**Kick-off: wheeled humanoid service robot**

We are to develop a wheeled humanoid robot that takes drinks and trays from counters and tables and hands them to guests. The customer equips hotels and trade fairs. It orders one or two at a time, each in its own client's colours, and expects about 50 a year.

**What it must do**
- Carry 3 kg in each hand, also at arm's length.
- Grip at any height from 700 to 1,200 mm, at least 150 mm beyond its own front.
- Drive at 0.8 m/s on level indoor floors, and stop without tipping.
- Work for 4 hours on a charge, from a 48 V supply.
- Read as a person: 1.55 to 1.95 m tall, with recognisable hands, and a face that shows when it speaks.

**Limits**
- Footprint 600 x 600 mm with the arms hanging, for the aisles behind bars.
- No more than 125 kg, for the van's tail lift.
- Upright and empty-handed, it stays on its wheels when pushed with 90 N at shoulder height from any side.
- When power fails, neither arms nor body may drop.
- Stop category 1 to IEC 60204-1, also from behind the robot. Staff must be able to free a trapped guest without restarting it.
- Spilled drinks must not reach battery or electronics.
- One person changes battery and fuses on site with hand tools.

**Cost**
We aim at 45,000 euros to build each robot. Tooling for the whole product may cost 20,000 euros.

**Who makes it**
We have a general workshop with machining, sheet metal, printing and assembly. Around us are foundries, plastics moulders and formers, forges, gear and spring makers, platers, painters, rubber and wood shops, and electronics assemblers.

The designer's answer:

Dimensions are in mm. Link masses are estimates until the first robot is weighed.

**1. Turn the brief into arm and body loads**

The shoulders sit 1,402 high on a robot 1,750 tall. A straight arm measures 655 from shoulder to palm.
- Shoulder, arm level: 3 kg x 9.81 x 0.655 m = 19 N m, plus 6.2 kg of arm at 0.3 m = 18 N m. Together 37 N m.
- Elbow: 3 kg at 0.413 m and 2.5 kg at 0.2 m make 17 N m.
- Wrist: 3 kg at 0.179 m plus the hand make about 6 N m.

**2. Reach a 700 mm table with a folding leg**

Upright, the palm cannot get below 1,402 - 655 = 747. The shoulders must come down.
- A lifting column is simpler and probably cheaper. It needs 232 of travel to reach 150 past the wheels, and it cannot lean.
- Two walking legs need at least twice the leg drives, and must balance.
- One leg with ankle, knee and hip pitch lowers the body and leans it forward. I take this.

With 414 from ankle to knee and 372 from knee to hip, angles of 40, 80 and 55 degrees bring the shoulders to 1,203 high and 127 ahead of the ankle. At 700 high the palm then reaches 546 ahead. The folded knee stands out to about 347, which leaves 199.

**3. Put the drive wheels where the load goes**

The load mostly reaches forward. A central drive axle with castors at both ends would shift weight onto the front castors and lose grip. So two 200 mm hub motors stand at the front, 218 ahead of the ankle, and three castors carry the tail. The centre of mass lies between the drive wheels and any one castor, so both wheels keep their grip.

A light floor would only need more ballast. The floor is a 20 mm steel plate, with three 4.3 kg steel blocks above it.
- Push: the nearest tipping line lies about 134 from the centre of mass. 1,079 N x 0.134 / 1.40 = 103 N.
- Braking: two 6 N m brakes on 100 mm radius give 120 N, or 1.1 m/s² at 110 kg. Upright, the robot tips at 9.81 x 180 / 426, or about 4 m/s².

**4. Build one joint module in four sizes**

Twelve large joints a robot make 600 modules a year, which justifies our own turned housings around bought frameless motors and strain wave gears. Complete bought actuators would save work, but twelve of them weigh on the cost aim. The eight small joints of wrists and neck are bought complete.

| Axis | Needs, N m | Rated, N m |
|---|---|---|
| Ankle | 49 kg at 0.27 m: 130 | 280 |
| Knee | about 55 | 280 |
| Hip | 32 kg at 0.32 m: 100 | 140 |
| Waist, body leaning 15 degrees | 20 | 140 |
| Shoulder pitch and roll | 37 | 52 |
| Upper arm yaw, elbow | 17 | 22 |
| Forearm roll, both wrist axes | 6 | 8.9 |
| Neck | under 1 | 2.4 |

Leg and waist figures are for the stoop of section 2 with both loaded arms level, and for the knee with them hanging, which loads it more. The hip's size 25 would leave the ankle only 10 N m, so the ankle gets size 32. The knee could use size 25, but shares the ankle's module.

Each wheel needs 110 kg x 0.8 m/s² x 0.1 m / 2 = 4.4 N m to accelerate. The motor is rated 8, and its driver gives 6 at most.

At the size 32 output, eight M6 screws at 9 kN grip by friction: 8 x 9 kN x 0.15 x 31 mm = 335 N m. That exceeds the rated torque. Two 6 mm dowels share the 480 N m peak.

A spring brake sits on the motor shaft of each module. In the ankle it holds 2.5 x 160 = 400 N m, at the shoulder 0.6 x 160 = 96 N m.

**5. Carry the joints in plates and brackets**

Shank and thigh are pairs of 10 mm aluminium 6061 plates joined by webs. A cantilevered leg would put all side load on the reducer's bearing. So at ankle, knee and hip a stub behind the module runs in a ball bearing in the far plate.

The arms turn a corner at every joint. Down to the wrist, their brackets are milled from aluminium 7075, with haunches in the corners.

**6. Thread the harness through the joints**

A harness outside a folding leg would snag. Leg and waist modules have a 17 mm bore, shoulder and elbow modules 9 mm. Four strands rise through the leg: 48 V, its return, a control strand and Ethernet.

**7. Give it hands that hold without power**

Each finger is a two-part linkage driven by a self-locking linear actuator. 100 N on a lever of 7 to 10 mm gives about 6.5 to 9 N at a fingertip, because the outer bone folds along with the inner one. Four fingers with rubber pads at a friction of 0.6 then hold about 2 x 0.6 x 26 = 31 N at the weakest point, against 29 N for 3 kg. That margin is thin. A dropped load can hurt, so the grip must reach 2 x 29 = 58 N. So the hand's controller closes the fingers, then tightens their actuators one by one to their peak of 190 N, where they lock without current: 31 N x 190 / 100 = 59 N, if they, the pins and the rubber keep it up. A finger is assembled in its own metal frame and can be changed alone.

**8. Clothe it without moulds**

A few injection moulds would use up the tooling budget, and the robot has dozens of different covers. They are printed in PA12, mostly with 2.5 walls, then filled and painted in the client's colours. Only the clear visor needs a forming tool.

**9. Stop, release and spills**

- Stop buttons sit on the back, 1,325 high, and on the tail. The safety controller ramps the wheels down, then removes torque by two separate paths.
- A keyed button on the back frees only the brake chosen on a selector below it.
- The self-locking fingers have no brake to free. So the selector also has a position for each hand, in which the keyed button has the hand's controller open the fingers one by one. Wheels, 18 joints and two hands take 21 of its 24 positions. After a stop, the fingers' supply is live only while the button is held, through the contactor's 10 ohm precharge. An actuator gives at most 190 N x 14 mm/s = 2.7 W. If a fifth of its power reaches the rod, it draws 13 W, or 0.3 A at 48 V, and the precharge takes only 3 V. The hand drops what it holds.
- The leg folds into a pocket in the deck. A tray forms its floor and drains through the floor plate.
- The 48 V, 25 Ah battery lies low under the leg. Three screws free the front deck above the battery and the base's fuses.

**Making**

- Floor, castor plate and leg plates: laser-cut, then bored and tapped. They stay flat profiles.
- Ballast: sawn bar, drilled.
- Module housings and shafts: turned, with holes along the axis. Rotor journals are ground.
- Arm brackets: milled from block, with inside radii for the cutter.
- Covers, palms and finger bones: powder-printed PA12. Chest panel, neck sleeve and head trims have a 0.7 gap to their neighbours.
- Finger frames: laser-cut and bent sheet, reamed for pins.
- Visor: thermoformed polycarbonate.
- Bought: motors, reducers, brakes, bearings, hub motors, castors, battery, computers, cameras, lidars.

**Assembly**

1. Build and test each module on the bench. Press the output dowels with a ring anvil in the reducer's empty cup, so its bearing takes none of the force.
2. Fit ballast, electrics and castors to the floor plate.
3. Add the drive-side ankle cheek, shank, thigh and pelvis, and thread the harness at each bore. Each far bearing goes in while its plate is loose, and lines it up.
4. Add torso frame, shoulder drives and neck.
5. Fit the covers from the base upward, with the wheels.
6. Bolt on the shoulder roll drives, add the bench-built arms and hands, then fit the arm covers.
7. Slide in the battery from the front, close the deck, test the stop circuit and set the joint zeros.

**Check**

- 3 kg a hand at arm's length: met on rated torque at every arm joint, with the load's centre at the palm. Missed on finger grip at rated force, with 31 N of the 58 N needed. Brackets, and the 59 N at peak force, to be tested.
- Grip from 700 to 1,200 high, 150 beyond the front: met, 199 at 700. The centre of mass stays about 70 behind the drive axle with both loaded arms level.
- 0.8 m/s: met when upright, 570 deg/s on 100 mm radius is 0.99 m/s. Leaning far forward, the controller limits it to 0.2 m/s or keeps it parked.
- Stop without tipping: met upright by the sum above, also with both loaded arms level, where it takes over 2 m/s² to tip it. Leaning poses to be tested.
- 4 hours at 48 V: to be tested. The 1,200 Wh allow 300 W on average.
- Height: met, 1,750. Face and hands: provided.
- Footprint: met, about 530 wide over the wrist camera and 540 long over the stop button.
- 125 kg: met by estimate at 110 kg, to be weighed.
- 90 N push: 103 N by calculation, to be tested.
- No drop on power failure: every arm, leg and waist axis has a brake. Met at the ankle with 400 N m against 130, hip 300 against 100, shoulder 96 against 37 and elbow 72 against 17; knee and waist carry less than ankle and hip on the same brakes. Not shown at the wrists, whose servos must be ordered with brakes that hold more than 6 N m.
- Stop: provided, to be tested.
- Release: provided for wheels, leg, waist, arms and hands, to be tested. A hand that is opened drops what it holds. A freed joint sinks slowly, so the force to lift it off a guest must be worked out. With an empty battery no brake opens: that needs a reserve supply, which isn't in the model yet.
- Spills: to be tested. The open vents in the back face the chest's power board and need a baffle, which the model still lacks.
- Battery: met, three deck screws and four battery screws.
- Fuses: met in the base, where the battery's own are changed with the pack. Those in the chest lie behind the back cover, and changing them on site is to be tested.
- Build cost: not costed. Own modules and plate frames serve it.
- Tooling: not costed. Printed covers serve it. Quotes must settle both costs before release.

Weak spots:
- The small footprint costs stability. With 3 kg in each hand held out to one side, a push of roughly 60 to 70 N tips the robot that way.
- No wheel stands ahead of the drive axle, so the safety controller must limit stoop and speed together. Stooped with both loaded arms level, 116 kg x 9.81 x 0.07 / 1.20 = 66 N from behind tips it. The brief asks for 90 N only upright and empty-handed, but guests stand near, so the risk assessment must settle this push and the one from the side before release.
- Leg joints reach their full ranges only in combination.

Open points, not yet settled in the model that follows. All hold up its release:
- grip force: 59 N at peak leaves almost no reserve over 58, so the fingers need actuators rated well above 190 N
- pushes while loaded arms are held out: the risk assessment must say which push applies. Then ballast must be added within 125 kg, or the buyer must accept a shorter reach with a load, which the safety controller enforces
- vent baffle, reserve supply for the brakes, and the holding torque of the wrists' brakes

design.py (build123d, millimetres) builds the pieces and their assembly, and ends with product, the parts list, where each made piece names the folder of its shop programs. Its other words: bodies: what moves as one, the first standing still; joins: how the copies of a body hold; joints: a tree, each at 0 in the pose drawn; loops: pins that close a linkage; couples: gears, screws, belts and cables; rolls: how it runs on the floor; cables: drawn only; order: each copy with the way it comes from, and how far; show: about six seconds of the product at work; along: threaded on before the wire is fixed; yearly: how many are made in a year; spec: the ratings, loads, sizes and flows of such a product; drives: what moves each axis; tools: tool points with their payload. Part 1 of 5:

FILE: design.py
import math
from bisect import bisect
from collections import defaultdict
from contextlib import contextmanager
from functools import cache
from itertools import accumulate
from types import SimpleNamespace
from typing import NamedTuple

from build123d import *


# ---------------------------------------------------------------- Axes: the robot faces -y, its left is +x
ANKLE_Z, KNEE_Z, HIP_Z, WAIST_Z = 274, 688, 1060, 1125
SHOULDER_X, SHOULDER_Y, SHOULDER_Z = 199, -12, 1402
UPPER_SEAM, ELBOW, FORE_SEAM, WRIST, WRIST_DROP = -105, -242, -343, -476, 51  # down the arm from the shoulder
NECK_Y, NOD_Z, NOD_FACE = 16, 1575, 21
WHEEL_D, WHEEL_W, WHEEL_X, WHEEL_Y = 200, 38, 220, -218
ARM_LEAN = 2.5
UP, DOWN, LEFT, RIGHT, FRONT, BACK = (0, 0, 1), (0, 0, -1), (1, 0, 0), (-1, 0, 0), (0, -1, 0), (0, 1, 0)
SIDES = {1: "left", -1: "right"}

# ---------------------------------------------------------------- Skin: rows of height, half width, front, back and fullness
WALL = 2.5
SHANK_ROWS = [(188, 68, -86, 84, 6), (274, 68, -86, 84, 6), (328, 67, -78, 72, 6), (385, 64, -55, 56, 5.5), (435, 61, -43, 49, 5), (490, 61, -44, 49, 5),
              (550, 63, -53, 55, 5), (620, 65, -68, 69, 5.5), (688, 66, -79, 79, 6), (767, 66, -79, 79, 6)]
THIGH_ROWS = [(602, 98, -81, 81, 5), (688, 98, -81, 81, 5), (800, 97, -81, 87, 4.6), (900, 96, -73, 86, 4.2), (1000, 93, -63, 74, 4.2),
              (1060, 92, -60, 63, 4.5), (1121, 92, -60, 62, 4.5)]
TORSO_ROWS = [(1088, 113, -70, 66, 3), (1130, 115, -77, 72, 3.1), (1170, 119, -85, 78, 3.2), (1240, 129, -97, 87, 3.2), (1300, 139, -101, 90, 3.2),
              (1355, 148, -98, 85, 3.2), (1405, 152, -84, 72, 3.1), (1441, 149, -63, 58, 3), (1459, 129, -45, 52, 2.6), (1472, 92, -33, 52, 2.2),
              (1485, 64, -27, 54, 2), (1503, 47, -24, 55, 2), (1528, 39, -23, 55, 2), (1574, 39, -23, 55, 2)]
HEAD_ROWS = [(1525, 66, -94, 30, 2.1), (1562, 69, -95, 62, 2.1), (1605, 77, -93, 96, 2.1), (1648, 81, -90, 110, 2.1), (1700, 81, -90, 108, 2.1),
             (1749, 81, -92, 104, 2.1)]
SHOULDER_ROWS = [(UPPER_SEAM + 0.5, 40, -39, 39, 2.5, 0), (-85, 43.5, -42, 42, 2.6, 0.5), (-55, 51, -45, 45, 2.9, 3), (0, 55.5, -50, 50, 3.1, 4.5),
                 (51, 55.5, -50, 50, 3.1, 4.5)]  # the width lies along the roll axis, and its middle so far back
UPPER_ROWS = [(-225, 39, -39, 39, 2.6), (-170, 39, -39, 39, 2.6), (UPPER_SEAM - 0.5, 39, -40, 40, 2.5)]
ELBOW_ROWS = [(FORE_SEAM + 0.5, 38, -36, 36, 2.6), (-320, 40, -37, 37, 2.8), (-290, 45, -38, 38, 3.6), (-242, 48, -38, 38, 4), (-204, 48, -38, 38, 4)]
FOREARM_ROWS = [(-508, 36, -30, 30, 4), (-476, 36, -30, 30, 4), (-440, 36, -32, 32, 3.4), (-390, 37, -35, 35, 2.8), (FORE_SEAM - 0.5, 38, -36, 36, 2.6)]
PALM_ROWS = [(-145, 38.5, -13.5, 13, 7), (-125, 38.5, -14.5, 14.5, 7), (-85, 38.5, -16, 15, 6), (-52, 33, -17, 17, 3.2), (-32, 23, -17, 17, 2.3),
             (-16, 17.5, -17, 17, 2)]  # from the back of the hand to the palm
DECK_ROWS = [(-292, 160, 160, 40, 120), (-250, 160, 160, 40, 125), (-215, 160, 171, 50, 145), (-170, 161, 195, 66, 164), (-135, 162, 207, 78, 172),
             (-60, 163, 210, 84, 168),
             (20, 165, 206, 80, 150), (90, 168, 192, 56, 112), (140, 170, 173, 30, 80), (175, 171, 171, 30, 80)]  # along the base: height at rim and crown, half width of crown and foot

# ---------------------------------------------------------------- Screws and bearings: ISO 4762, ISO 7380, ISO 273, ISO 15
PITCH = {2: 0.4, 2.5: 0.45, 3: 0.5, 4: 0.7, 5: 0.8, 6: 1, 8: 1.25, 12: 1.75}
CLEAR = {2: 2.4, 2.5: 2.9, 3: 3.4, 4: 4.5, 5: 5.5, 6: 6.6, 8: 9}
CAP_HEAD = {2: 3.8, 2.5: 4.5, 3: 5.5, 4: 7, 5: 8.5, 6: 10, 8: 13}
SINK = {3: 6.5, 5: 10, 8: 15}  # counterbores
BUTTON_HEAD = {3: (5.7, 1.65), 4: (7.6, 2.2), 5: (9.5, 2.75), 6: (10.5, 3.3)}
BEARINGS = {"6803": (17, 26, 5, 19.9), "6805": (25, 37, 7, 28.8)}  # bore, outside, width, inner ring
PILOT_PLAY, BOND, SEAT_BOND = 0.04, 0.06, 0.03  # on a diameter: a spigot, an epoxy joint, a seat with retaining compound
PRESS = 0.012  # a ground journal in its bearing, m5
DOWEL_TIGHT, DOWEL_FREE = -0.01, 0.02  # reamed holes, over the size of an ISO 2338 pin: where it is pressed in, and where it slides in
DOWEL_SLOT, DOWEL_POSITION = 1, 0.02  # how much longer a dowel's slot is than wide, and the position to which a reducer's dowel holes are ordered
LEAD = -0.4  # lead-in chamfer
SPINDLE_ROOM = 6.5  # between a module's output flange and the heads of its tie bolts, which are driven past it


# ---------------------------------------------------------------- Joint modules, by the size of their strain wave gear
class Module(NamedTuple):
    d: float  # housing
    pcd: float
    bolt: float
    count: int
    flange_d: float  # output
    flange_h: float
    out_pcd: float
    out_bolt: float
    pilot_d: float
    gear_len: float  # reducer
    nose: tuple  # length and diameter of its pilot, which lies in the plate that it is bolted to
    cup_d: float
    ratio: int
    stator_d: float  # motor
    stator_bore: float
    motor_len: float
    rear_len: float
    bearing: str
    seal: tuple  # bore and width of the lip seal on the rotor shaft
    dowels: tuple  # length of the two pins in the output, and of the two in the rear
    bore: float  # cable way
    brake_d: float
    brake_len: float
    board_d: float
    rated: float  # N m at the output: motor x ratio x 0.75, and no more than the gear bears on average
    peak: float
    watts: int
    grams: tuple  # reducer, motor


class Servo(NamedTuple):
    """A bought hollow actuator."""
    d: float
    length: float
    bore: float
    pcd: float  # rear
    lip: float
    flange_d: float  # output
    out_pcd: float
    pilot: float
    rated: float  # N m: what its gear bears on average
    peak: float
    brake: bool
    pins: int  # locating pins on each face


# Gears 32, 25 and 20 have the full length of their series, and gear 17 is of the short series, with its lower ratings.
# The gears' flanges, the motors and the brakes are built to order
MODULES = {
    32: Module(126, 113, 5, 8, 80, 8, 62, 6, 36, 45, (19, 100), 82, 160, 94, 58, 36, 22, "6805", (23, 6), (26, 30), 17, 66, 10, 74, 280, 480, 750, (2800, 1050)),  # motor 3 N m
    25: Module(98, 88, 4, 8, 68, 6, 54, 5, 36, 45, (26, 78), 64, 120, 76, 47, 32, 22, "6805", (23, 6), (22, 30), 17, 66, 10, 74, 140, 215, 500, (1500, 600)),  # 1.6 N m
    20: Module(78, 70, 3, 6, 50, 3, 38, 4, 20, 33, (0, 0), 52, 160, 60, 37, 19, 16, "6803", (14, 3), (14, 22), 9, 44, 8, 48, 52, 100, 200, (780, 200)),  # 0.43 N m
    17: Module(66, 59, 3, 6, 42, 3, 31, 4, 20, 21, (0, 0), 44, 120, 50, 32, 17, 16, "6803", (14, 3), (14, 22), 9, 44, 8, 48, 22, 37, 120, (370, 130)),  # 0.25 N m
}
SERVOS = {"Servo": Servo(40, 42, 7, 33, 26, 30, 22, 12, 2.4, 4.8, False, 0), "Wrist servo": Servo(50, 50, 9, 42, 34, 36, 28, 16, 8.9, 11, True, 2)}  # gears 8 and 11
SPIGOT_H, LIP_H, PILOT_H, FLAT, BOARD_T, BOARD_GAP, PRELOAD_GAP, SERVO_PIN = 3, 2, 2, 0.7, 1.6, 4.6, 0.8, 3
BRAKE_HUB, BRAKE_SPLINES, SPLINE_PLAY = 6, 12, 0.03
LEAD_ANGLE, LEAD_PADS = 120, {32: (31.4, 12.2, 2.2), 20: (20.2, 8.2, 1.1)}  # motor leads in the drive boards: radius, pitch, hole
MAGNET_R, MAGNET_Z, CODE_R = {32: 19, 20: 11.5}, (-3, -1), {32: 22.5, 20: 14.5}  # the output's magnet ring, from the brake's back, and the track of the motor's code disc
IDLER_T, IDLER_REACH = 4, {32: 19.5, 25: 25.5}
BAND_WAY, BUNDLE_WAY, ARM_WAY = 26, 11, 8  # cable slots: for the body's harness laid flat beside a module's own lead, for it bundled, and for an arm's

# ---------------------------------------------------------------- Base
BASE_HALF, BASE_BEND, BASE_TAIL, NOSE_R, RIM_W, RIM_SEAM, SKIRT_Z = 216, -130, 205, 78, 48, -106, 66
RIM_TOP = [(WHEEL_Y, 178), (-110, 171), (0, 170), (100, 173), (215, 176)]
DECK_SEAM, DECK_NOSE_R, CHEEK_R, CHEEK_X, POCKET_R, POCKET_LIP, CAP_D = -152, 60, 73, 97, 97, 235, 82
LIDAR_Y, LIDAR_Z, LIDAR_D = -243, 195, 42
NOSE_CAMERA, CHEST_CAMERA = (0, -291, 106), (0, -100, 1303)
CAMERA, WINDOW, CAMERA_HOLES = (90, 25, 25), (96, 29, 1.5), [(-22.5, 0), (22.5, 0)]
FLOOR_Z, FLOOR_T, FLOOR_FRONT, FLOOR_SINK = 46, 20, -248, 8  # the floor plate's top, and its counterbores from below
# Low castors stand as far out as the hull lets them swing. The centre of mass lies between the drive wheels and any one of them, so both wheels always grip
CASTORS = {"left": (100, 97), "tail": (0, 157), "right": (-100, 97)}
CASTOR_H, CASTOR_D, CASTOR_TRAIL, CASTOR_STEM, CASTOR_ROOM, CASTOR_MOUTH = 66, 50, 15, (12, 18), 44, 64
TAIL_Y, TAIL_BOLTS, TAIL_HALF, TAIL_INSET = 78, [(x, y) for x in (-40, 40) for y in (-20, 20)], 138, 21  # spacer, castor plate and ballast are bolted down as one
TAIL_SPACER, TAIL_BALLAST, TAIL_TOP, DRIVER_HOLES = (100, 70, CASTOR_H - FLOOR_Z), (200, 70, 40), CASTOR_H + FLOOR_T, [(0, -24), (0, 24)]
REAR_LIDAR, STAND_HOLES, STAND_CAP, STAND_T = (0, 128, 192), [(-30, 0), (30, 0)], 50, 3  # it sees what the leg hides from the front one
EDGE_T, EDGE_Z, EDGE_FRONT, EDGE_LEAD = 10, (30, 62), -112, (-92, 56)  # the safety edge round sides and tail, and where its lead goes in
BATTERY, BATTERY_Y, BATTERY_BOLTS = (132, 250, 100), -104, [(x, y) for x in (-76, 76) for y in (-111, -61)]
BALLAST, BALLAST_X, BALLAST_Y, BALLAST_BOLTS, BALLAST_SINK = (70, 160, 50), 130, -60, [(0, -30), (0, 30)], (14, 9)  # keeps it on its wheels when it stoops with a load
POWER_BOARD, POWER_BOARD_AT, UNIT_HOLES = (64, 100), (120, -197), [(x, y) for x in (-27, 27) for y in (-45, 45)]
BASE_SOCKETS = {"battery": (-20, -33), "contactor": (-20, -10.5), "12 V converter": (22, -33), "chest": (22, -20), "body": (21.5, -3), "wheels": (22, 12),
                "chopper": (22, 25), "safety controller": (14, -43.5)}  # on the power boards
CHEST_SIZE, CHEST_HOLES = (84, 116), [(x, y) for x in (-37, 37) for y in (-53, 53)]
CHEST_SOCKETS = {"harness": (-18, -44), "left arm": (22, -40), "right arm": (22, -27), "neck": (22, -14), "computer": (22, -1), "12 V converter": (-16, -1),
                 "24 V converter": (-17, 10.5), "strand": (-33, 30), "buttons": (-20, 51)}
CHEST_SIGNALS = {name: (11 * k - 6, 25) for k, name in enumerate(("left arm", "right arm", "neck", "selector"))}
SMALL_HOLES, EAR_HOLES = [(0, -22), (0, 22)], [(-27, 0), (27, 0)]
FLOOR_UNITS = {"Converter 12 V": (-120, -219), "Brake chopper": (-120, -169)}
BALLAST_UNITS = {"Contactor": (1, -45, EAR_HOLES), "Safety controller": (1, 17, EAR_HOLES), "Navigation computer": (-1, -28, UNIT_HOLES),
                 "Tilt sensor": (-1, 56, EAR_HOLES)}  # side, place along the block, screws
MOUNT_X, MOUNT_T, MOUNT_BOLTS = 208, 10, [(x, y) for x in (-42, -22) for y in (-18, 18)]
AXLE_D, AXLE_FLAT, AXLE_END, AXLE_WASHER = 12, 8, 30, (13, 24, 2.5)  # thread, width of the flats and length of the hub motor's axle; ISO 7089
CHEEK_BOLTS, CHEEK_DOWELS, TRAY_SPAN, TRAY_SCREWS, DRAIN_Y = (-86, -56, -26, 4), (-71, -11), (-76, 55), [(-50, 174), (36, 170)], 29
RIM_POSTS = {"front": [(190, -170), (188, -122)], "rear": [(183, -60), (151, 55), (61, 163)]}
DECK_POSTS, TAIL_POST = {"front": [(162, -162)], "rear": [(162, -146), (134, 28)]}, (44, 134)  # they stand on the steel, and bear a foot
BUMPER_SCREWS, NOSE_SCREWS, LAP = [(202, -140), (176, 28), (42, 185)], [(x, 39) for x in (-72, 72)], 10
CLAMP_HOLES = [(40, -222), (160, -2)]  # by which the floor plate is held for machining
DECK_SCREW, DECK_BOSS, RIM_BEVEL, NOSE_CREASE, DECK_GROOVE, PEDESTAL_BLEND = (0, -139, 205), 6.2, (14, 4.5), (-266, 158), 138, 10
PORT_X, PORT_Z, PORT_D, PORT_T = (30, 96), 104, 22, 5
BACK_PORTS = {"Stop button": (62, 88, 1325), "Release button": (-62, 88, 1325), "Joint selector": (-62, 88, 1287)}

# ---------------------------------------------------------------- Leg and torso frames
SHANK_X, SHANK_T, SHANK_R, SHANK_HALF = 42, 10, 66, 33
FORK_X, CHEEK_T, THIGH_T = 70, 15, 10
WEB_T, WEB_H, WEB_BOLTS = 12, 70, (-22, 22)
SHANK_WEBS, THIGH_WEBS = [(-20, 480), (20, 480)], [(-27, 940), (27, 940)]
HIP_REAR, PELVIS_HALF, PELVIS_BOLTS, PELVIS_DOWELS, FRAME_T = 36, 36, (-29, 0, 29), (-19, 19), 8
TORSO_Z, TORSO_X, TORSO_FRONT, TORSO_BACK = 1231, 79, -51, 42
SIDE_BOLT_X, CONVERTER_AT = TORSO_X - FRAME_T / 2, (-10, 1290)
NECK_PLATE_Z, SPINE_Y, SPINE_Z, SPINE_H = 1428, 30, 1325, 130
TORSO_BOLTS, NECK_BOLTS, SPINE_BOLTS, BAND_POSTS = (-38, -5, 28), (21, 35), (-50, 0, 50), [(x, y) for x in (-58, 58) for y in (-36, 28)]

# ---------------------------------------------------------------- Covers
SHANK_SEAM, SHANK_SPLIT, THIGH_SEAM, THIGH_SPLIT, ARM_SPLIT = 390, 8, 815, 12, 4  # the seams across shank and thigh
KNEE_SLOT, KNEE_NOTCH, HIP_SLOT, HIP_NOTCH, HIP_R, BAND_Z = 67.5, 835, 51.5, 1008, 58, 1126
THIGH_FACET, ANKLE_LIP = [(95.5, 590), (90, 1130)], (75, 83, 38)  # the flat of the thigh's flank; radii and half angle of the lip over the ankle's cheek
ARMHOLE_X, COLLAR_X, COLLAR_Z, EAR_X = 140, 103, 1418, 30
BIB = [(0, 1279), (88, 1283, 50), (102, 1390, 150), (COLLAR_X, COLLAR_Z)]
HEM = [(0, 1094), (20, 1094, 40), (48, 1118, 60), (77, 1165, 40), (130, 1165)]
SIDE_CAP, SIDE_CAP_D = (110.5, 8, 1140), 54
EAR = [(-33, 1646, 24), (50, 1654, 14), (46, 1596, 70), (-2, 1552, 30), (-48, 1526, 2), (-41.5, 1590)]
VISOR_FOOT, VISOR_LEAN, VISOR_T, VISOR_BOND = (0, -54, 1526), 7, 2, 0.15
FACE_Z, FACE_WINDOW, DISPLAY, DISPLAY_R, DISPLAY_Y = 1635, (90, 46), (104, 52, 2), 66, -83.5  # the display is bent to this radius close behind the mask
COVER_GAP, GLUE_GAP, LEDGE = 0.7, 0.2, (4, 2)  # round a printed cover that lies in another, under one that is glued, and the ledge on which it lies
EAR_T, EAR_SUNK, EAR_RIDGE = 2, 0.7, ((46, 1644), (-38, 1543))

# ---------------------------------------------------------------- Arms, from the shoulder's centre
PITCH_FACE, ROLL_FACE, SHELF, ELBOW_FACE, ROLL_TOP, WRIST_FACE, YAW_FACE, YOKE_H = -48, -35, -58, 32, -308, 24, -24, 34
SHOULDER_R, SHOULDER_SLOT, ELBOW_R, ELBOW_SLOT, WRIST_SLOT = 44, (-31, 46), 37, (-35, 31), (-45, 21.5)
ROLL_IN, SOCKET_RELIEF = 15, (50, 49)  # how far an arm swings inward, and the radius and place of its shell's relief for the socket
NOTCH_STEP = -12  # the shoulder shell's notch is deeper from here inward, clear of its posts
ELBOW_NECK, ELBOW_BLEND, ELBOW_CHEEK, SCOOP_R = (-20.5, 12), 15, (24, 48.5), 8  # the cheeks are round flats: radius and place

# ---------------------------------------------------------------- Hands
KNUCKLE_X, KNUCKLE_Z, FINGER_W, PHALANX = -4, -138, 15, 40
FINGERS = {"index": (-27, "Fingertip"), "middle": (-9, "Long fingertip"), "ring": (9, "Fingertip"), "little": (27, "Short fingertip")}
TIPS = {"Fingertip": 40, "Long fingertip": 45, "Short fingertip": 28}
CURL, THUMB_SWING, WRIST_BEND = {1: 14, -1: 5}, {1: 15, -1: 40}, {1: 7, -1: 0}
CRANK, LUG_R, PIN_D, PUSHER, PUSHER_EYE, PUSHER_TAIL = 4.25, 10, 2, (12, 12, 40), (8.5, 55.5), 2.5  # four-bar arms, and the linear actuator
CHANNEL_W, CHANNEL_T, CHANNEL_X, CHANNEL_WEB, CHANNEL_SCREWS, CHANNEL_PILOT = 16, 1.5, -7, (12, 48), (17.5, 42.5), 1.7  # a finger's frame
THUMB_X, THUMB_Y, THUMB_Z, THUMB_TILT, THUMB_LEN, THUMB_TIP, THUMB_HUB = -19, -25, -46, 30, 66, 40, 24
PALM_BACK, PALM_GAP, PALM_SCREWS, HAND_BOARD = 11, 0.3, [(-17, -62), (11, -40)], (-2, 8, -62)
PAD_T, TIP_PAD, PALM_PAD, PALM_PAD_AT = 1.5, (8, 13), (52, 18), (-15, 0, -108)  # rubber


# ---------------------------------------------------------------- Sculpted bodies
def between(rows, z):
    """The row at height z, on curves through the given rows that never overshoot them."""
    rates = [[(v - u) / (b[0] - a[0]) for u, v in zip(a, b)] for a, b in zip(rows, rows[1:])]
    slopes = [rates[0], *([2 * p * q / (p + q) if p * q > 0 else 0 for p, q in zip(a, b)] for a, b in zip(rates, rates[1:])), rates[-1]]
    k = min(max(bisect([r[0] for r in rows], z) - 1, 0), len(rows) - 2)
    h = rows[k + 1][0] - rows[k][0]
    t = (z - rows[k][0]) / h
    return [(1 + 2 * t) * (1 - t) ** 2 * a + t * (1 - t) ** 2 * h * p + t * t * (3 - 2 * t) * b + t * t * (t - 1) * h * q
            for a, b, p, q in zip(rows[k], rows[k + 1], slopes[k], slopes[k + 1])]


def section(z, half, y0, y1, n, closed, middle=0):
    """A superellipse at height z; in a round end, closed runs from 0 to 1 toward the tip."""
    wide, edges = half * (1 - closed ** n) ** (1 / n), []
    across = [wide * math.cos(k * math.pi / 240) for k in range(241)]
    deep = [(y1 - y0) / 2 * math.sqrt(max(max(1 - abs(x / half) ** n, 0) ** (2 / n) - closed ** 2, 0)) for x in across]
    for way in (1, -1):
        fine = [Vector(middle + x, (y0 + y1) / 2 + way * d * (0 < k < 240), z) for k, (x, d) in enumerate(zip(across, deep))]
        run = [0, *accumulate((b - a).length for a, b in zip(fine, fine[1:]))]
        spots = [(bisect(run, s := run[-1] * k / 12) - 1, s) for k in range(1, 12)]
        points = [fine[0], *(fine[i] + (fine[i + 1] - fine[i]) * ((s - run[i]) / (run[i + 1] - run[i])) for i, s in spots), fine[-1]]
        step = min(run[-1] / 12, 1.5 * deep[120])
        edges.append(Edge.make_spline(points, [Vector(0, way * step, 0), Vector(0, -way * step, 0)], parameters=list(range(13)), scale=False))
    return Wire(edges)


def body(rows, wall=0.0, bottom=0, top=0, at=Plane.XY, count=22):
    """A smooth solid through rows. bottom and top close that end over so many mm, round about X. With wall: the room inside, which runs past an open end."""
    z0, z1 = rows[0][0], rows[-1][0]
    lo = z0 + bottom - 0.99 * (bottom - wall) if bottom else z0 - bool(wall)
    hi = z1 - top + 0.99 * (top - wall) if top else z1 + bool(wall)

    def row(z):
        here, below, above = (between(rows, z + d) for d in (0, -3, 3))
        sizes = [here[i] + way * wall * math.hypot(1, (above[i] - below[i]) / 6) for i, way in ((1, -1), (2, 1), (3, -1))]
        closed = max((z0 + bottom - z) / (bottom - wall) if bottom else 0, (z - z1 + top) / (top - wall) if top else 0, 0)
        return z, *sizes, here[4], closed, *here[5:]

    fine = [row(lo + (hi - lo) * (1 - math.cos(k * math.pi / 160)) / 2) for k in range(161)]
    outline = [(r[0], r[1] * (1 - r[5] ** r[4]) ** (1 / r[4]), (r[3] - r[2]) / 2 * math.sqrt(1 - r[5] ** 2)) for r in fine]
    run = [0, *accumulate(math.dist(a, b) for a, b in zip(outline, outline[1:]))]
    spots = [(bisect(run, s := run[-1] * k / (count - 1)) - 1, s) for k in range(1, count - 1)]
    heights = [lo, *(fine[i][0] + (fine[i + 1][0] - fine[i][0]) * (s - run[i]) / (run[i + 1] - run[i]) for i, s in spots), hi]
    return Solid.make_loft([at * section(*row(z)) for z in heights])


ACROSS = Plane((0, 0, 0), x_dir=(0, 1, 0), z_dir=(0, 0, 1))
shank_skin = cache(lambda wall=0: body(SHANK_ROWS, wall, 86, 79, count=34))
thigh_skin = cache(lambda wall=0: body(THIGH_ROWS, wall, 86, 61, count=32))
torso_skin = cache(lambda wall=0: body(TORSO_ROWS, wall, count=30))
head_skin = cache(lambda wall=0: body(HEAD_ROWS, wall, 80, 101, count=18))
shoulder_skin = cache(lambda wall=0: body(SHOULDER_ROWS, wall, 0, 51, ACROSS, 16))
upper_skin = cache(lambda wall=0: body(UPPER_ROWS, wall, count=5))
elbow_skin = cache(lambda wall=0: body(ELBOW_ROWS, wall, 0, 38, count=18))
forearm_skin = cache(lambda wall=0: body(FOREARM_ROWS, wall, 32, 0, count=20))
palm_skin = cache(lambda wall=0: body(PALM_ROWS, wall, 0, 0, ACROSS, 12))


def deck_height(x, y):
    _, edge, crown, flat, foot = between(DECK_ROWS, y)
    t = min(max((foot - abs(x)) / (foot - flat), 0), 1)
    return edge + (crown - edge) * t * t * (3 - 2 * t)


def deck_skin(wall=0):
    """Round at the nose, and rising to a hump under the ankle."""
    r, bend, sections = DECK_NOSE_R - wall, DECK_ROWS[0][0] + DECK_NOSE_R, []
    for y in [bend - r * math.cos(math.radians(a)) for a in (6, 22, 39, 56, 73)] + list(range(bend, DECK_ROWS[-1][0], 18)):
        drop = r - math.sqrt(r * r - max(bend - y, 0) ** 2)
        slope = lambda x: math.hypot(deck_height(x + 1, y) - deck_height(x, y), deck_height(x, y + 1) - deck_height(x, y), 1)
        top = [Vector(x, y, deck_height(x, y) - wall * slope(x) - drop) for x in range(-180, 181, 20)]
        low = [Vector(p.X, y, WHEEL_D / 2 - r + drop) for p in (top[-1], top[0])]
        sections.append(Wire([Edge.make_spline(top, parameters=list(range(len(top)))), *Wire.make_polygon([top[-1], *low, top[0]], close=False).edges()]))
    return Solid.make_loft(sections)


# ---------------------------------------------------------------- Sketches and holes
def outline(corners, plane=Plane.XY):
    """A closed sketch through corners (u, v), (u, v, radius) or (u, v, -chamfer)."""
    with BuildSketch(plane) as sketch:
        Polygon(*[c[:2] for c in corners], align=None)
        for u, v, size in (c for c in corners if len(c) == 3 and c[2]):
            corner = sketch.vertices().sort_by_distance((u, v, 0))[0]
            fillet(corner, size) if size > 0 else chamfer(corner, -size)
    return sketch.sketch


def both_sides(corners):
    """Corners of the right half, followed by their mirror image."""
    return [*corners, *((-c[0], *c[1:]) for c in reversed(corners) if c[0])]


def ring_profile(inner, outer, z0, z1, edge=0):
    return outline([(inner / 2, z0, edge), (outer / 2, z0, edge), (outer / 2, z1, edge), (inner / 2, z1, edge)], Plane.XZ)


def circle_of(pcd, count, start=0.0):
    return [(pcd / 2 * math.cos(a), pcd / 2 * math.sin(a)) for a in (math.radians(start + 360 * k / count) for k in range(count))]


def facing(origin, way, across=None):
    """The plane at origin whose normal is way."""
    return Plane(origin, x_dir=across or ((0, 1, 0) if abs(way[0]) > 0.5 else (1, 0, 0)), z_dir=way)


def seated(origin, way, across=None):
    return facing(origin, way, across).location


def pegs(plane, spots, d, depth):
    """Cylinders that run from the plane against its normal."""
    return [Solid.make_cylinder(d / 2, depth, Plane(plane.from_local_coords(spot), x_dir=plane.x_dir, z_dir=-plane.z_dir)) for spot in spots]


def drill(plane, spots, d, depth):
    add(pegs(plane, spots, d, depth), mode=Mode.SUBTRACT)


def tap(plane, spots, m, depth):
    """Blind threads, drilled three pitches deeper."""
    add(pegs(plane, spots, m, depth) + pegs(plane, spots, round(m - PITCH[m] + 0.01, 1), depth + 3 * PITCH[m]), mode=Mode.SUBTRACT)


def block(x0, x1, y0, y1, z0, z1):
    return Solid.make_box(x1 - x0, y1 - y0, z1 - z0, Plane((x0, y0, z0)))


def prism(corners, plane, start, end):
    """An outline on a plane, drawn out along its normal."""
    return Solid.extrude(outline(corners, plane.offset(start)).face(), plane.z_dir * (end - start))


def barrel(centre, way, r, start, end):
    return Solid.make_cylinder(r, end - start, facing(centre, way).offset(start))


def mirrored(shape, side):
    """A left piece as it is, or its right twin."""
    if side > 0:
        return shape
    with BuildPart() as part:
        add(shape)
        mirror(about=Plane.YZ, mode=Mode.REPLACE)
    return part.part


def threads(plane, spots, m, depth):
    """The tapped holes of a bought unit."""
    return [{"male": False, "d": m, "pitch": PITCH[m], "from": tuple(plane.from_local_coords(s)), "to": tuple(plane.from_local_coords((*s, -depth)))} for s in spots]


# ---------------------------------------------------------------- Standard parts
@cache
def make_screw(name):
    standard, size = name.split()
    d, length = map(float, size.lstrip("M").split("x"))
    head, high = {"ISO4762": (CAP_HEAD.get(d), d), "ISO7380": BUTTON_HEAD.get(d), "TAPPING": (1.9 * d, 0.83 * d)}[standard]
    shoulder, crown = {"ISO4762": (0.9, 0.9), "ISO7380": (0.2, 0.55), "TAPPING": (0.55, 0.65)}[standard]
    tip, taper = (0.1 * d, 0.8 * d) if standard == "TAPPING" else (0.38 * d, 0.12 * d)
    with BuildPart() as part:
        revolve(outline([(0, -length), (tip, -length), (d / 2, taper - length), (d / 2, 0), (head / 2, 0), (head / 2, shoulder * high), (crown * head / 2, high),
                         (0, high)], Plane.XZ), Axis.Z)
        with BuildSketch(Plane.XY.offset(high)):
            RegularPolygon(0.2 * head, 6, major_radius=False)
        extrude(amount=-0.55 * high, mode=Mode.SUBTRACT)
    return part.part


def make_bearing_ring(number, outer):
    bore, outside, width, middle = BEARINGS[number]
    with BuildPart() as part:
        revolve(ring_profile(middle + 0.1, outside, 0, width) if outer else ring_profile(bore, middle, 0, width), Axis.Z)
    return part.part


def make_pin(d, length):
    with BuildPart() as part:
        revolve(outline([(0, 0), (d / 2, 0, -0.1 * d), (d / 2, length, -0.1 * d), (0, length)], Plane.XZ), Axis.Z)
    return part.part


# ---------------------------------------------------------------- Joint module: the output face is at z = 0 and looks up
@cache
def levels(size):
    """Heights of a module's faces, and the diameters that follow from its bearings."""
    m = MODULES[size]
    shaft, race, width, _ = BEARINGS[m.bearing]
    front = -m.flange_h - 1
    back = front - m.gear_len
    split = back - m.motor_len
    web = split - width / 2
    brake = web - m.brake_len
    return SimpleNamespace(front=front, shoulder=front - m.nose[0], back=back, split=split, web=web, brake=brake, board=brake - BOARD_GAP, rear=split - m.rear_len,
                           front_seat=back + SPIGOT_H - 1, rear_seat=web + 1 + PRELOAD_GAP, stator=back + SPIGOT_H - 1.5 - width, wave=back + SPIGOT_H + 1,
                           shaft=shaft, journal=shaft + PRESS, race=race + SEAT_BOND, width=width, collar=shaft + 2.5, tube=m.bore + 2.5, spigot=m.cup_d + 2,
                           lip=m.stator_d + 3, brake_pcd=m.brake_d - 6)


def bolt_spots(size, between_bolts=False):
    m = MODULES[size]
    return circle_of(m.pcd, m.count, 0 if between_bolts else 180 / m.count)


def output_spots(size):
    m = MODULES[size]
    return circle_of(m.out_pcd, m.count, 180 / m.count)


def dowel_spots(size, output):
    """Two pins between the bolts, clear of the cable slot along +x."""
    m = MODULES[size]
    return [circle_of(m.out_pcd if output else m.pcd, 1, way * 720 / m.count)[0] for way in (1, -1)]


def brake_spots(size):
    return circle_of(levels(size).brake_pcd, 3, 60)


def lead_d(size):
    return 3 if size > 20 else 1.8


def lead_spots(size, radius=None):
    """Where the motor's three leads pass the rear web and the brake."""
    radius = radius or (MODULES[size].brake_d + lead_d(size)) / 2 + 0.3
    return [circle_of(2 * radius, 1, LEAD_ANGLE + 21 * k)[0] for k in (-1, 0, 1)]


def motor_housing_profile(size):
    m, z = MODULES[size], levels(size)
    spigot, top = (z.spigot - PILOT_PLAY) / 2, z.back + SPIGOT_H
    return [(z.race / 2 - 1.5, top), (spigot, top, LEAD), (spigot, z.back), (m.d / 2, z.back, LEAD), (m.d / 2, z.split, LEAD), (m.stator_d / 2, z.split, LEAD),
            (m.stator_d / 2, z.stator), (m.stator_d / 2 - 1.5, z.stator), (m.stator_d / 2 - 1.5, z.stator + 0.5), (z.race / 2, z.stator + 0.5, LEAD),
            (z.race / 2, z.front_seat), (z.race / 2 - 1.5, z.front_seat)]


def make_motor_housing(size):
    m = MODULES[size]
    with BuildPart() as part:
        revolve(outline(motor_housing_profile(size), Plane.XZ), Axis.Z)
        drill(Plane.XY, bolt_spots(size), CLEAR[m.bolt], 120)
    return part.part


def rear_housing_profile(size):
    m, z = MODULES[size], levels(size)
    spigot, lip, hub, end = (m.stator_d - PILOT_PLAY) / 2, (z.lip - PILOT_PLAY) / 2, z.rear_seat + z.width, z.rear - LIP_H
    return [(z.race / 2, hub, LEAD), (z.race / 2 + 2, hub), (z.race / 2 + 2, z.split + 1.5), (spigot, z.split + 1.5, LEAD), (spigot, z.split),
            (m.d / 2, z.split, LEAD),
            (m.d / 2, z.rear, LEAD), (lip, z.rear), (lip, end, LEAD), (m.stator_d / 2, end), (m.stator_d / 2, z.web), (z.race / 2 - 1.5, z.web),
            (z.race / 2 - 1.5, z.rear_seat - PRELOAD_GAP), (z.race / 2, z.rear_seat - PRELOAD_GAP)]


def make_rear_housing(size):
    m = MODULES[size]
    with BuildPart() as part:
        revolve(outline(rear_housing_profile(size), Plane.XZ), Axis.Z)
        drill(Plane.XY, bolt_spots(size), m.bolt, 120)
        drill(Plane.XY, dowel_spots(size, False), m.bolt + DOWEL_TIGHT, 120)
        drill(Plane.XY, brake_spots(size), 2.5, 120)
        drill(Plane.XY, lead_spots(size), round(lead_d(size) + 0.4, 1), 120)
    return part.part


def make_wave_spring(number):
    """Presses on the outer ring of the rotor's rear bearing, which floats in its seat; drawn flat, at its fitted height."""
    race = BEARINGS[number][1]
    with BuildPart() as part:
        revolve(ring_profile(race - 4, race - 0.2, -PRELOAD_GAP, 0), Axis.Z)
    return part.part


def make_shaft_seal(size):
    """Sits in the bore of the reducer's output, and keeps its grease out of the hollow rotor shaft."""
    m = MODULES[size]
    lip, seat, width = m.seal[0] / 2, m.pilot_d / 2 + 0.05, m.seal[1]
    with BuildPart() as part:
        revolve(outline([(seat, 0, LEAD), (seat, width), (lip + 0.4, width), (lip - 0.15, 0.6), (lip + 0.3, 0), (lip + 1, 0), (lip + 1.3, width - 1), (seat - 1, width - 1),
                         (seat - 1, 0)], Plane.XZ), Axis.Z)
    return part.part


def rotor_shaft_profile(size, stock=0):
    """stock: what is left on the journals and the seal's land for grinding."""
    z, (seal_d, seal_w) = levels(size), MODULES[size].seal
    top, end, bore, journal, land = z.wave + z.width + 1, z.brake - 0.7, (z.tube + 1) / 2, z.journal / 2 + stock, seal_d / 2 + stock
    return [(bore, top + seal_w + 1), (land, top + seal_w + 1, LEAD), (land, top), (journal, top, LEAD), (journal, z.front_seat - z.width),
            (z.collar / 2, z.front_seat - z.width), (z.collar / 2, z.rear_seat + z.width), (journal, z.rear_seat + z.width), (journal, end, LEAD), (bore, end)]


def shaft_flats(size):
    """The flats that drive the wave generator and the brake's hub."""
    z = levels(size)
    return (z.wave, z.wave + z.width + 2), (z.brake - 2, z.web)


def keyed_bore(size):
    """The bore, with its flat, of what the rotor shaft drives."""
    r = (levels(size).journal + SEAT_BOND) / 2
    with BuildSketch(Plane.XY.offset(10)) as sketch:
        Circle(r)
        with Locations((r - FLAT, 0)):
            Rectangle(5, 30, align=(Align.MIN, Align.CENTER), mode=Mode.SUBTRACT)
    return sketch.sketch


def make_rotor_shaft(size):
    z = levels(size)
    with BuildPart() as part:
        revolve(outline(rotor_shaft_profile(size), Plane.XZ), Axis.Z)
        add([block(z.shaft / 2 - FLAT, 20, -20, 20, *span) for span in shaft_flats(size)], mode=Mode.SUBTRACT)
    return part.part


def output_shaft_profile(size):
    m, z = MODULES[size], levels(size)
    pilot, mouth, end = (m.pilot_d - PILOT_PLAY) / 2, m.pilot_d / 2 - 2, z.brake + MAGNET_Z[0]
    rim = min(m.flange_d, math.floor(m.pcd - CAP_HEAD[m.bolt] - 2 * SPINDLE_ROOM)) / 2
    return [(mouth, PILOT_H), (pilot, PILOT_H, LEAD), (pilot, 0), (rim, 0, LEAD), (rim, -m.flange_h, LEAD), (pilot, -m.flange_h),
            (pilot, -m.flange_h - 3, LEAD),
            (z.tube / 2, -m.flange_h - 3), (z.tube / 2, end, LEAD), (m.bore / 2, end, LEAD), (m.bore / 2, -m.flange_h - 2), (mouth, 0)]


def dowel_slot(spot, d):
    """The radial slot for the second of two dowels; its flanks bear under torque."""
    with BuildSketch() as sketch:
        with Locations(spot):
            SlotCenterToCenter(DOWEL_SLOT, d + DOWEL_FREE, math.degrees(math.atan2(spot[1], spot[0])))
    return sketch.sketch


def make_output_shaft(size):
    """The output flange, with the tube that guides the cable and carries the output encoder. One of the reducer's dowels is pressed through it."""
    m, (first, second) = MODULES[size], dowel_spots(size, True)
    with BuildPart() as part:
        revolve(outline(output_shaft_profile(size), Plane.XZ), Axis.Z)
        drill(Plane.XY, output_spots(size), CLEAR[m.out_bolt], m.flange_h)
        drill(Plane.XY, [first], m.out_bolt + DOWEL_TIGHT, m.flange_h)
        extrude(dowel_slot(second, m.out_bolt), -m.flange_h, mode=Mode.SUBTRACT)
    return part.part


def race_line(size, gap):
    """The outside of the reducer's output, with the groove of its crossed rollers and the flexible cup behind them."""
    m, z = MODULES[size], levels(size)
    race, middle = m.flange_d / 2 + 1 + gap, z.front - 5
    return [(race, z.front), (race, middle + 2 + gap), (race - 2, middle), (race, middle - 2 - gap), (race, z.front - 10 - gap),
            (m.cup_d / 2 + gap - 1, z.front - 10 - gap), (m.cup_d / 2 + gap - 1, z.wave - gap)]


def make_reducer_ring(size):
    m, z = MODULES[size], levels(size)
    pilot = (m.nose[1] - PILOT_PLAY) / 2
    nose = [(pilot, z.shoulder), (pilot, z.front, LEAD)] if m.nose[0] else []
    with BuildPart() as part:
        revolve(outline([*race_line(size, 0.1), (z.spigot / 2, z.wave - 0.1), (z.spigot / 2, z.back), (m.d / 2, z.back, LEAD), (m.d / 2, z.shoulder, LEAD), *nose],
                        Plane.XZ), Axis.Z)
        drill(Plane.XY, bolt_spots(size), CLEAR[m.bolt], 120)
        drill(Plane.XY.offset(z.shoulder), bolt_spots(size), CAP_HEAD[m.bolt] + 0.5, tie_seat(size))
        if m.nose[0]:
            drill(Plane.XY.offset(z.shoulder), bolt_spots(size, True), m.bolt, 14)
    return part.part


def tie_bolt(size):
    z = levels(size)
    return 5 * int((z.shoulder - z.split + 2) / 5)


def tie_seat(size):
    """The depth of the counterbore that leaves a tie bolt, of grade 12.9, two diameters of thread."""
    z = levels(size)
    return z.shoulder - z.split + 2 * MODULES[size].bolt - tie_bolt(size)


def make_reducer_output(size):
    m, z = MODULES[size], levels(size)
    cup = m.cup_d / 2 - 1.6
    with BuildPart() as part:
        revolve(outline([(m.pilot_d / 2, -m.flange_h), (m.flange_d / 2 + 1, -m.flange_h), *race_line(size, 0)[1:], (cup, z.wave), (cup, z.wave + z.width + 2),
                         (m.pilot_d / 2, z.wave + z.width + 2)], Plane.XZ), Axis.Z)
        drill(Plane.XY.offset(-m.flange_h), output_spots(size), m.out_bolt, 2.4 * m.out_bolt)
        drill(Plane.XY, dowel_spots(size, True), m.out_bolt + DOWEL_TIGHT, (m.dowels[0] + m.flange_h) / 2)
    return part.part


def make_wave_generator(size):
    m, z = MODULES[size], levels(size)
    with BuildPart() as part:
        revolve(ring_profile(0, m.cup_d - 3.4, z.wave, z.wave + z.width + 1), Axis.Z)
        extrude(keyed_bore(size), -120, mode=Mode.SUBTRACT)
    return part.part


def make_stator(size):
    m, z = MODULES[size], levels(size)
    with BuildPart() as part:
        revolve(ring_profile(m.stator_bore, m.stator_d - BOND, z.split + 2, z.stator), Axis.Z)
    return part.part


def make_rotor(size):
    m, z = MODULES[size], levels(size)
    with BuildPart() as part:
        revolve(ring_profile(z.collar + BOND, m.stator_bore - 1, z.rear_seat + z.width + 0.5, z.stator - 0.5), Axis.Z)
    return part.part


def make_brake(size):
    """Coil, springs and pressure plates of the holding brake, with three posts for the drive board; its mounting face is at z = 0."""
    m, z = MODULES[size], levels(size)
    inner, disc, back = z.shaft / 2 + 3, m.brake_d / 2 - 6, -m.brake_len
    with BuildPart() as part:
        revolve(outline([(inner, 0), (m.brake_d / 2, 0), (m.brake_d / 2, back), (inner + 2.5, back), (inner + 2.5, back + 1), (inner, back + 1), (inner, -3.2),
                         (disc + 0.5, -3.2), (disc + 0.5, -1), (inner, -1)], Plane.XZ), Axis.Z)
        add(pegs(Plane.XY.offset(back), brake_spots(size), 5, BOARD_GAP))
        drill(Plane.XY, brake_spots(size), CLEAR[2.5], 20)
    return part.part


def brake_spline(size, play=0):
    root = levels(size).shaft / 2 + 1.5 + play
    with BuildSketch() as sketch:
        Circle(root)
        with PolarLocations(root, BRAKE_SPLINES):
            Rectangle(1.8, 2.4 + 2 * play)
    return sketch.sketch


def make_brake_hub(size):
    """Lies against the shoulder of the rotor shaft's flat."""
    with BuildPart() as part:
        extrude(brake_spline(size), -BRAKE_HUB)
        extrude(keyed_bore(size), -30, mode=Mode.SUBTRACT)
    return part.part


def make_brake_disc(size):
    """Slides on the hub's splines: the armature presses it against the fixed plate, and the rotor's bearings take no thrust."""
    with BuildPart() as part:
        revolve(ring_profile(0, MODULES[size].brake_d - 12, -3.1, -1.1), Axis.Z)
        extrude(brake_spline(size, SPLINE_PLAY), -BRAKE_HUB, mode=Mode.SUBTRACT)
    return part.part


def make_motor_encoder(size):
    """A reflective code disc on an aluminium hub: it has no field to disturb the output's sensor."""
    z, rim = levels(size), CODE_R[size] + 1.5
    bore, hub = (z.journal + BOND) / 2, z.shaft / 2 + 5
    with BuildPart() as part:
        revolve(outline([(bore, 0.7), (hub, 0.7), (hub, -0.3), (rim, -0.3), (rim, -0.7), (bore, -0.7)], Plane.XZ), Axis.Z)
    return part.part


def make_output_encoder(size):
    """A ring magnetised across its diameter, whose rim runs over the absolute sensor."""
    z = levels(size)
    with BuildPart() as part:
        revolve(ring_profile(z.tube + BOND, 2 * MAGNET_R[size], *MAGNET_Z), Axis.Z)
    return part.part


def make_drive_board(size):
    m, (radius, pitch, lead_d) = MODULES[size], LEAD_PADS[size]
    with BuildPart() as part:
        with BuildSketch():
            Circle(m.board_d / 2)
            Circle(m.bore / 2 + 1.5, mode=Mode.SUBTRACT)
            with Locations(*brake_spots(size)):
                Circle(1.35, mode=Mode.SUBTRACT)
            with Locations(Rot(0, 0, -LEAD_ANGLE) * Pos(radius, 0)), GridLocations(0, pitch, 1, 3):
                Circle(lead_d / 2, mode=Mode.SUBTRACT)
        extrude(amount=BOARD_T)
    return part.part


def make_board_bush(size):
    """Lines the drive board's hole. It stands still with the plug, and is narrower than the turning tube, so the harness bends here and stays off the tube's end."""
    bore = MODULES[size].bore / 2
    seat = bore + 1.5 - BOND / 2
    with BuildPart() as part:
        revolve(outline([(bore - 0.5, -0.8, 0.8), (seat, -0.8, LEAD), (seat, BOARD_T), (bore + 2.3, BOARD_T), (bore + 2.3, BOARD_T + 0.8), (bore - 0.5, BOARD_T + 0.8, 2)],
                        Plane.XZ), Axis.Z)
    return part.part


def servo_spots(output, kind="Servo"):
    return circle_of(SERVOS[kind].out_pcd if output else SERVOS[kind].pcd, 4, 45)


def servo_pins(output, kind):
    return circle_of(SERVOS[kind].out_pcd if output else SERVOS[kind].pcd, SERVOS[kind].pins, 90)


def make_servo_case(kind):
    s = SERVOS[kind]
    r, rear, lip, race, bore = s.d / 2, -s.length, (s.lip - PILOT_PLAY) / 2, s.flange_d / 2 + 0.1, s.bore / 2 + 2
    with BuildPart() as part:
        revolve(outline([(race, -1), (r, -1, LEAD), (r, rear, LEAD), (lip, rear), (lip, rear - 1.5), (bore, rear - 1.5, 3), (bore, -9.1), (race + 1, -9.1), (race + 1, -3.9),
                         (race, -3.9)], Plane.XZ), Axis.Z)
        drill(facing((0, 0, rear), DOWN), servo_spots(False, kind), 3, 7)
        if s.pins:
            add(pegs(Plane.XY.offset(rear), servo_pins(False, kind), SERVO_PIN, SERVO_PIN))
    return part.part


def make_servo_output(kind):
    s = SERVOS[kind]
    pilot, bore, r = (s.pilot - PILOT_PLAY) / 2, s.bore / 2, s.flange_d / 2
    with BuildPart() as part:
        revolve(outline([(bore, -3), (pilot - 1, 1.5), (pilot, 1.5), (pilot, 0), (r, 0), (r, -4), (r + 1, -4), (r + 1, -9), (bore + 0.5, -9), (bore + 0.5, 3 - s.length),
                         (bore, 3 - s.length)], Plane.XZ), Axis.Z)
        drill(Plane.XY, servo_spots(True, kind), 3, 7)
        if s.pins:
            add(pegs(Plane.XY.offset(SERVO_PIN), servo_pins(True, kind), SERVO_PIN, SERVO_PIN))
    return part.part


def idler_profile(size):
    """The rear cover of a leg module, whose stub runs in the far cheek; its flange bears on z = 0."""
    r, spigot, stub = MODULES[size].d / 2, (levels(size).lip - PILOT_PLAY) / 2, IDLER_REACH[size]
    journal = (BEARINGS["6805"][0] - SEAT_BOND) / 2
    return [(8.5, -1, LEAD), (spigot, -1, LEAD), (spigot, 0), (r, 0, LEAD), (r, IDLER_T, LEAD), (18, IDLER_T), (14.25, IDLER_T + 4), (14.25, stub), (journal, stub),
            (journal, stub + 8, LEAD), (8.5, stub + 8, LEAD)]


def make_idler(size):
    with BuildPart() as part:
        revolve(outline(idler_profile(size), Plane.XZ), Axis.Z)
        drill(Plane.XY.offset(IDLER_T), bolt_spots(size), CLEAR[MODULES[size].bolt], IDLER_T)
    return part.part


# ---------------------------------------------------------------- Where the covers are screwed on
class Fixing(NamedTuple):
    """Screws of a cover, all along way: posts bear on the frame, ties draw the front half to the rear one."""
    posts: list
    ties: list = []
    m: float = 3
    way: tuple = BACK

SEAT_T = 2.5  # under the head of a cover screw
SHANK_FIX = Fixing([(x, SHANK_HALF, z) for x in (-47, 47) for z in (372, 560)], [(x, SHANK_SPLIT, z) for x in (-24, 24) for z in (362, 598)])
THIGH_FIX = Fixing([(x, 42, z) for x in (-75, 75) for z in (900, 985)], [(x, THIGH_SPLIT, z) for x in (-45, 45) for z in (899, 986)])
KNEE_FIX = Fixing([(x, 42, z) for x in (-75, 75) for z in (762, 800)])
HIP_SPLIT, HIP_FIX = 3, {front: Fixing([(x, way[1] * PELVIS_HALF, WAIST_Z - 8) for x in (-30, 16)], way=way) for front, way in ((True, FRONT), (False, BACK))}
TORSO_FIX = Fixing([(x, TORSO_BACK, z) for x in (-SIDE_BOLT_X, SIDE_BOLT_X) for z in (1255, 1385)], [(x, SHOULDER_Y, z) for x in (-101, 101) for z in (1225, 1335)])
COLLAR_FIX = Fixing([(x, TORSO_BACK, NECK_PLATE_Z + 4) for x in (-45, 45)])
HEAD_FIX = Fixing([(x, NECK_Y + 16, NOD_Z + 42) for x in (-4, 12)])
DECK_FIX = Fixing([(FORK_X + CHEEK_T, y, ANKLE_Z + z) for y, z in circle_of(70, 2, 45)], way=LEFT)
ROLL_FIX = Fixing([(PITCH_FACE + 3.5, y, -25) for y in (7, 20)], m=2.5, way=DOWN)
SHOULDER_FIX = Fixing([(x, 38, SHELF + 6) for x in (-6, 6)], [(x, ARM_SPLIT, -66) for x in (-37.5, 37.5)], 2.5)
UPPER_FIX = Fixing([(-33, y, -135) for y in (-9, 9)], m=2.5, way=RIGHT)
ELBOW_FIX = Fixing([(x, 21, ROLL_TOP + 14) for x in (25,)] + [(ELBOW_FACE + 3, 21, -274)], [(x, ARM_SPLIT, -324) for x in (-30.5, 30.5)], 2.5)
FOREARM_FIX = Fixing([(WRIST_FACE, 18, z) for z in (-380, -420)], [(-20, ARM_SPLIT, z) for z in (-380, -420)], 2.5)
ELBOW_COVER_SCREW = (-9, ELBOW + 43)


def tap_posts(fixing, place=Location(), both=False):
    """The threads for those of a cover's posts that stand on the piece being built at place; both: also their mirror images, for the other arm."""
    for post in fixing.posts:
        plane = Plane(place.inverse() * seated(post, fixing.way))
        for face in [plane, facing(*[(v.X, -v.Y, v.Z) for v in (plane.origin, plane.z_dir)])][:1 + both]:
            tap(face, [(0, 0)], fixing.m, 6.5)


# ---------------------------------------------------------------- Brackets between the modules: foot in XY, leg along z
class Seat(NamedTuple):
    """The face of a bracket that a module is bolted and pinned to."""
    r: float
    bore: float
    spots: list
    bolt: float
    dowels: list = []
    slots: list = []


def output_seat(size):
    """In leg and waist, where the dowels stand far apart, the second one has a slot."""
    m, pins, holes = MODULES[size], dowel_spots(size, True), 1 if size > 20 else 2
    return Seat(m.flange_d / 2, m.pilot_d, output_spots(size), m.out_bolt, pins[:holes], pins[holes:])


def rear_seat(size):
    m = MODULES[size]
    return Seat(m.d / 2, levels(size).lip, bolt_spots(size), m.bolt, dowel_spots(size, False))


def nose_seat(size):
    m = MODULES[size]
    return Seat(m.d / 2, m.nose[1], bolt_spots(size, True), m.bolt)


def servo_seat(output, kind="Servo"):
    s = SERVOS[kind]
    return Seat(*((s.flange_d / 2 + 1, s.pilot) if output else (s.d / 2 + 0.5, s.lip)), servo_spots(output, kind), 3, servo_pins(output, kind))


SERVO_OUTPUT, SERVO_REAR, WRIST_OUTPUT, WRIST_REAR = (servo_seat(output, kind) for kind in SERVOS for output in (True, False))


def cut_seat(seat, at=(0, 0), turn=0, mode=Mode.SUBTRACT):
    with Locations(Location(at, turn)):
        Circle(seat.bore / 2, mode=mode)
        for spot in seat.spots + seat.dowels:
            with Locations(spot):
                Circle((CLEAR[seat.bolt] if spot in seat.spots else seat.bolt + DOWEL_FREE) / 2, mode=mode)
        for spot in seat.slots:
            add(dowel_slot(spot, seat.bolt), mode=mode)


def cut_way(start, end, width, mode=Mode.SUBTRACT):
    """A slot for a cable, or to save weight."""
    with Locations(Location(((start[0] + end[0]) / 2, (start[1] + end[1]) / 2), math.degrees(math.atan2(end[1] - start[1], end[0] - start[0])))):
        SlotCenterToCenter(math.dist(start, end), width, mode=mode)


def seat_openings(plane, seat, ways=()):
    with BuildSketch(plane) as sketch:
        if seat:
            cut_seat(seat, mode=Mode.ADD)
        for way in ways:
            cut_way(*way, Mode.ADD)
    return sketch.sketch


def bracket_leg(plane, seat, length, half):
    """One leg: round about its module at the origin, and half wide up to the corner, which lies length along +x."""
    with BuildSketch(plane) as sketch:
        Circle(seat.r)
        Rectangle(length, 2 * half, align=(Align.MIN, Align.CENTER))
        if half < seat.r:
            fillet([v for v in sketch.vertices() if abs(abs(v.Y) - half) < 1e-3 and v.X < length - 1], 10.5)
    return sketch.sketch


ROOT_R = 2
CRADLE_R, CRADLE_T, CRADLE_ROOT = 39.7, 1.8, 1  # the shoulder bracket's haunch runs on half round the roll module, and stiffens its seat


class Bracket(NamedTuple):
    foot: Seat
    leg: Seat
    reach: float  # from the foot's axis to the leg's inner face
    rise: float  # from the foot's outer face to the leg's axis
    foot_t: float
    t: float
    half: float
    place: Location  # in the arm, or in the robot
    foot_ways: tuple = ()
    leg_ways: tuple = ()
    fixing: Fixing = None
    haunch: tuple = ()  # the inside corners (x, z) of the steps that fill the angle between foot and leg
    clear: float = 0  # the haunch stays so far from the leg's axis
    trim: tuple = ()  # radius about the foot's axis, and height, to which the leg's back is rounded to fit in its cover
    groove: tuple = ()  # a cable way in the leg's back: its ends from the leg's axis, and its depth
    root: float = ROOT_R  # the radius between the haunch and the leg's seat


SERVO_LEN, WRIST_LEN = (s.length for s in SERVOS.values())
YAW_FACE_Z, ROLL_OUT = SHELF + levels(17).rear, ROLL_TOP - WRIST_LEN
YOKE_Z = WRIST - WRIST_DROP - YOKE_H
HAND_Z = YOKE_Z - PALM_ROWS[-1][0]
NECK_OUT = NECK_PLATE_Z + FRAME_T + SERVO_LEN
HIP_FRONT = FORK_X + levels(25).shoulder
BRACKETS = {
    "Pelvis": Bracket(output_seat(25)._replace(r=PELVIS_HALF), rear_seat(25), HIP_REAR, WAIST_Z - HIP_Z, 12, 10, PELVIS_HALF, seated((0, 0, WAIST_Z), DOWN, RIGHT),
                      [((0, 0), (46, 0), BUNDLE_WAY)], [((0, 0), (46, 0), BAND_WAY)], haunch=[(HIP_REAR, 12)]),
    "Shoulder bracket": Bracket(output_seat(20), rear_seat(20)._replace(r=CRADLE_R + CRADLE_T), ROLL_FACE - levels(20).rear, -PITCH_FACE, 7, 7, 25,
                                seated((PITCH_FACE, 0, 0), LEFT, BACK), [((0, 0), (44, 0), ARM_WAY)], [((0, 0), (48, 0), ARM_WAY)], ROLL_FIX,
                                [(22.5, 7), (37, -PITCH_FACE)], CRADLE_R, root=CRADLE_ROOT),
    "Upper arm bracket": Bracket(rear_seat(17)._replace(r=37), output_seat(20), -ROLL_FACE, -SHELF, 12, 8, 25, seated((0, 0, SHELF), UP, FRONT), (),
                                 [((0, 0), (48, 0), ARM_WAY)], SHOULDER_FIX, [(31.5, 12)], 27, (46.5, 22)),
    "Elbow bracket": Bracket(output_seat(17), rear_seat(17), -ELBOW_FACE - levels(17).rear, YAW_FACE_Z - ELBOW, 15, 7, 18, seated((0, 0, YAW_FACE_Z), DOWN, RIGHT), (),
                             [((62, 0), (88, 0), ARM_WAY)], UPPER_FIX, [(19.5, 15)], 35.5, groove=(0, 62, 5.5)),
    "Forearm bracket": Bracket(WRIST_REAR, output_seat(17), ELBOW_FACE, ELBOW - ROLL_TOP, 10, 8, 21, seated((0, 0, ROLL_TOP), UP, LEFT), (),
                               [((0, 0), (44, 0), ARM_WAY)], ELBOW_FIX, [(20, 10), (30.5, 21)], 23, (38.5, 18)),
    "Wrist bracket": Bracket(WRIST_OUTPUT, WRIST_OUTPUT, WRIST_FACE, ROLL_OUT - WRIST, 11, 7, 18, seated((0, 0, ROLL_OUT), DOWN, LEFT), (),
                             [((56, 0), (84, 0), 6)], FOREARM_FIX, [(17, 11)], 27, groove=(0, 56, 5)),
    "Hand yoke": Bracket(SERVO_OUTPUT, WRIST_OUTPUT, -YAW_FACE, YOKE_H, 6, 6, 16, seated((0, 0, YOKE_Z), UP, FRONT)),
    "Neck bracket": Bracket(SERVO_OUTPUT, SERVO_REAR, NOD_FACE, NOD_Z - NECK_OUT, 5, 5, 16, seated((0, NECK_Y, NECK_OUT), UP, RIGHT), (), [((30, 0), (70, 0), 7)]),
    "Head bracket": Bracket(SERVO_OUTPUT, SERVO_OUTPUT, NOD_FACE + 6, 45, 6, 6, 16, seated((-6, NECK_Y, NOD_Z + 45), DOWN, LEFT), fixing=HEAD_FIX),
}


def pin_holes(plane, spots, d, depth):
    """Blind reamed holes, drilled a little deeper."""
    add(pegs(plane, spots, d + DOWEL_TIGHT, depth) + pegs(plane, spots, d - 0.1, depth + 2), mode=Mode.SUBTRACT)


def bracket_foot(name):
    """The pelvis's foot runs on to its cheek, and the upper arm's has a flat for the posts of its cover."""
    b = BRACKETS[name]
    with BuildSketch() as sketch:
        add(bracket_leg(Plane.XY, b.foot, b.reach + b.t, b.half))
        if name == "Pelvis":
            Rectangle(HIP_FRONT, 2 * b.half, align=(Align.MAX, Align.CENTER))
        if b.fixing is SHOULDER_FIX:
            Polygon((-b.foot.r - 1, -10), (-b.foot.r - 1, 10), *circle_of(2 * b.foot.r, 1, 145), *circle_of(2 * b.foot.r, 1, 215), align=None)
    return sketch.sketch


def way_end(b):
    """How far in a leg's cable way runs: to the foot's bore, or only past the root where the foot has a way of its own between its bolts."""
    return b.haunch[0][0] - ROOT_R - 0.3 if b.foot_ways else b.foot.bore / 2 - 1
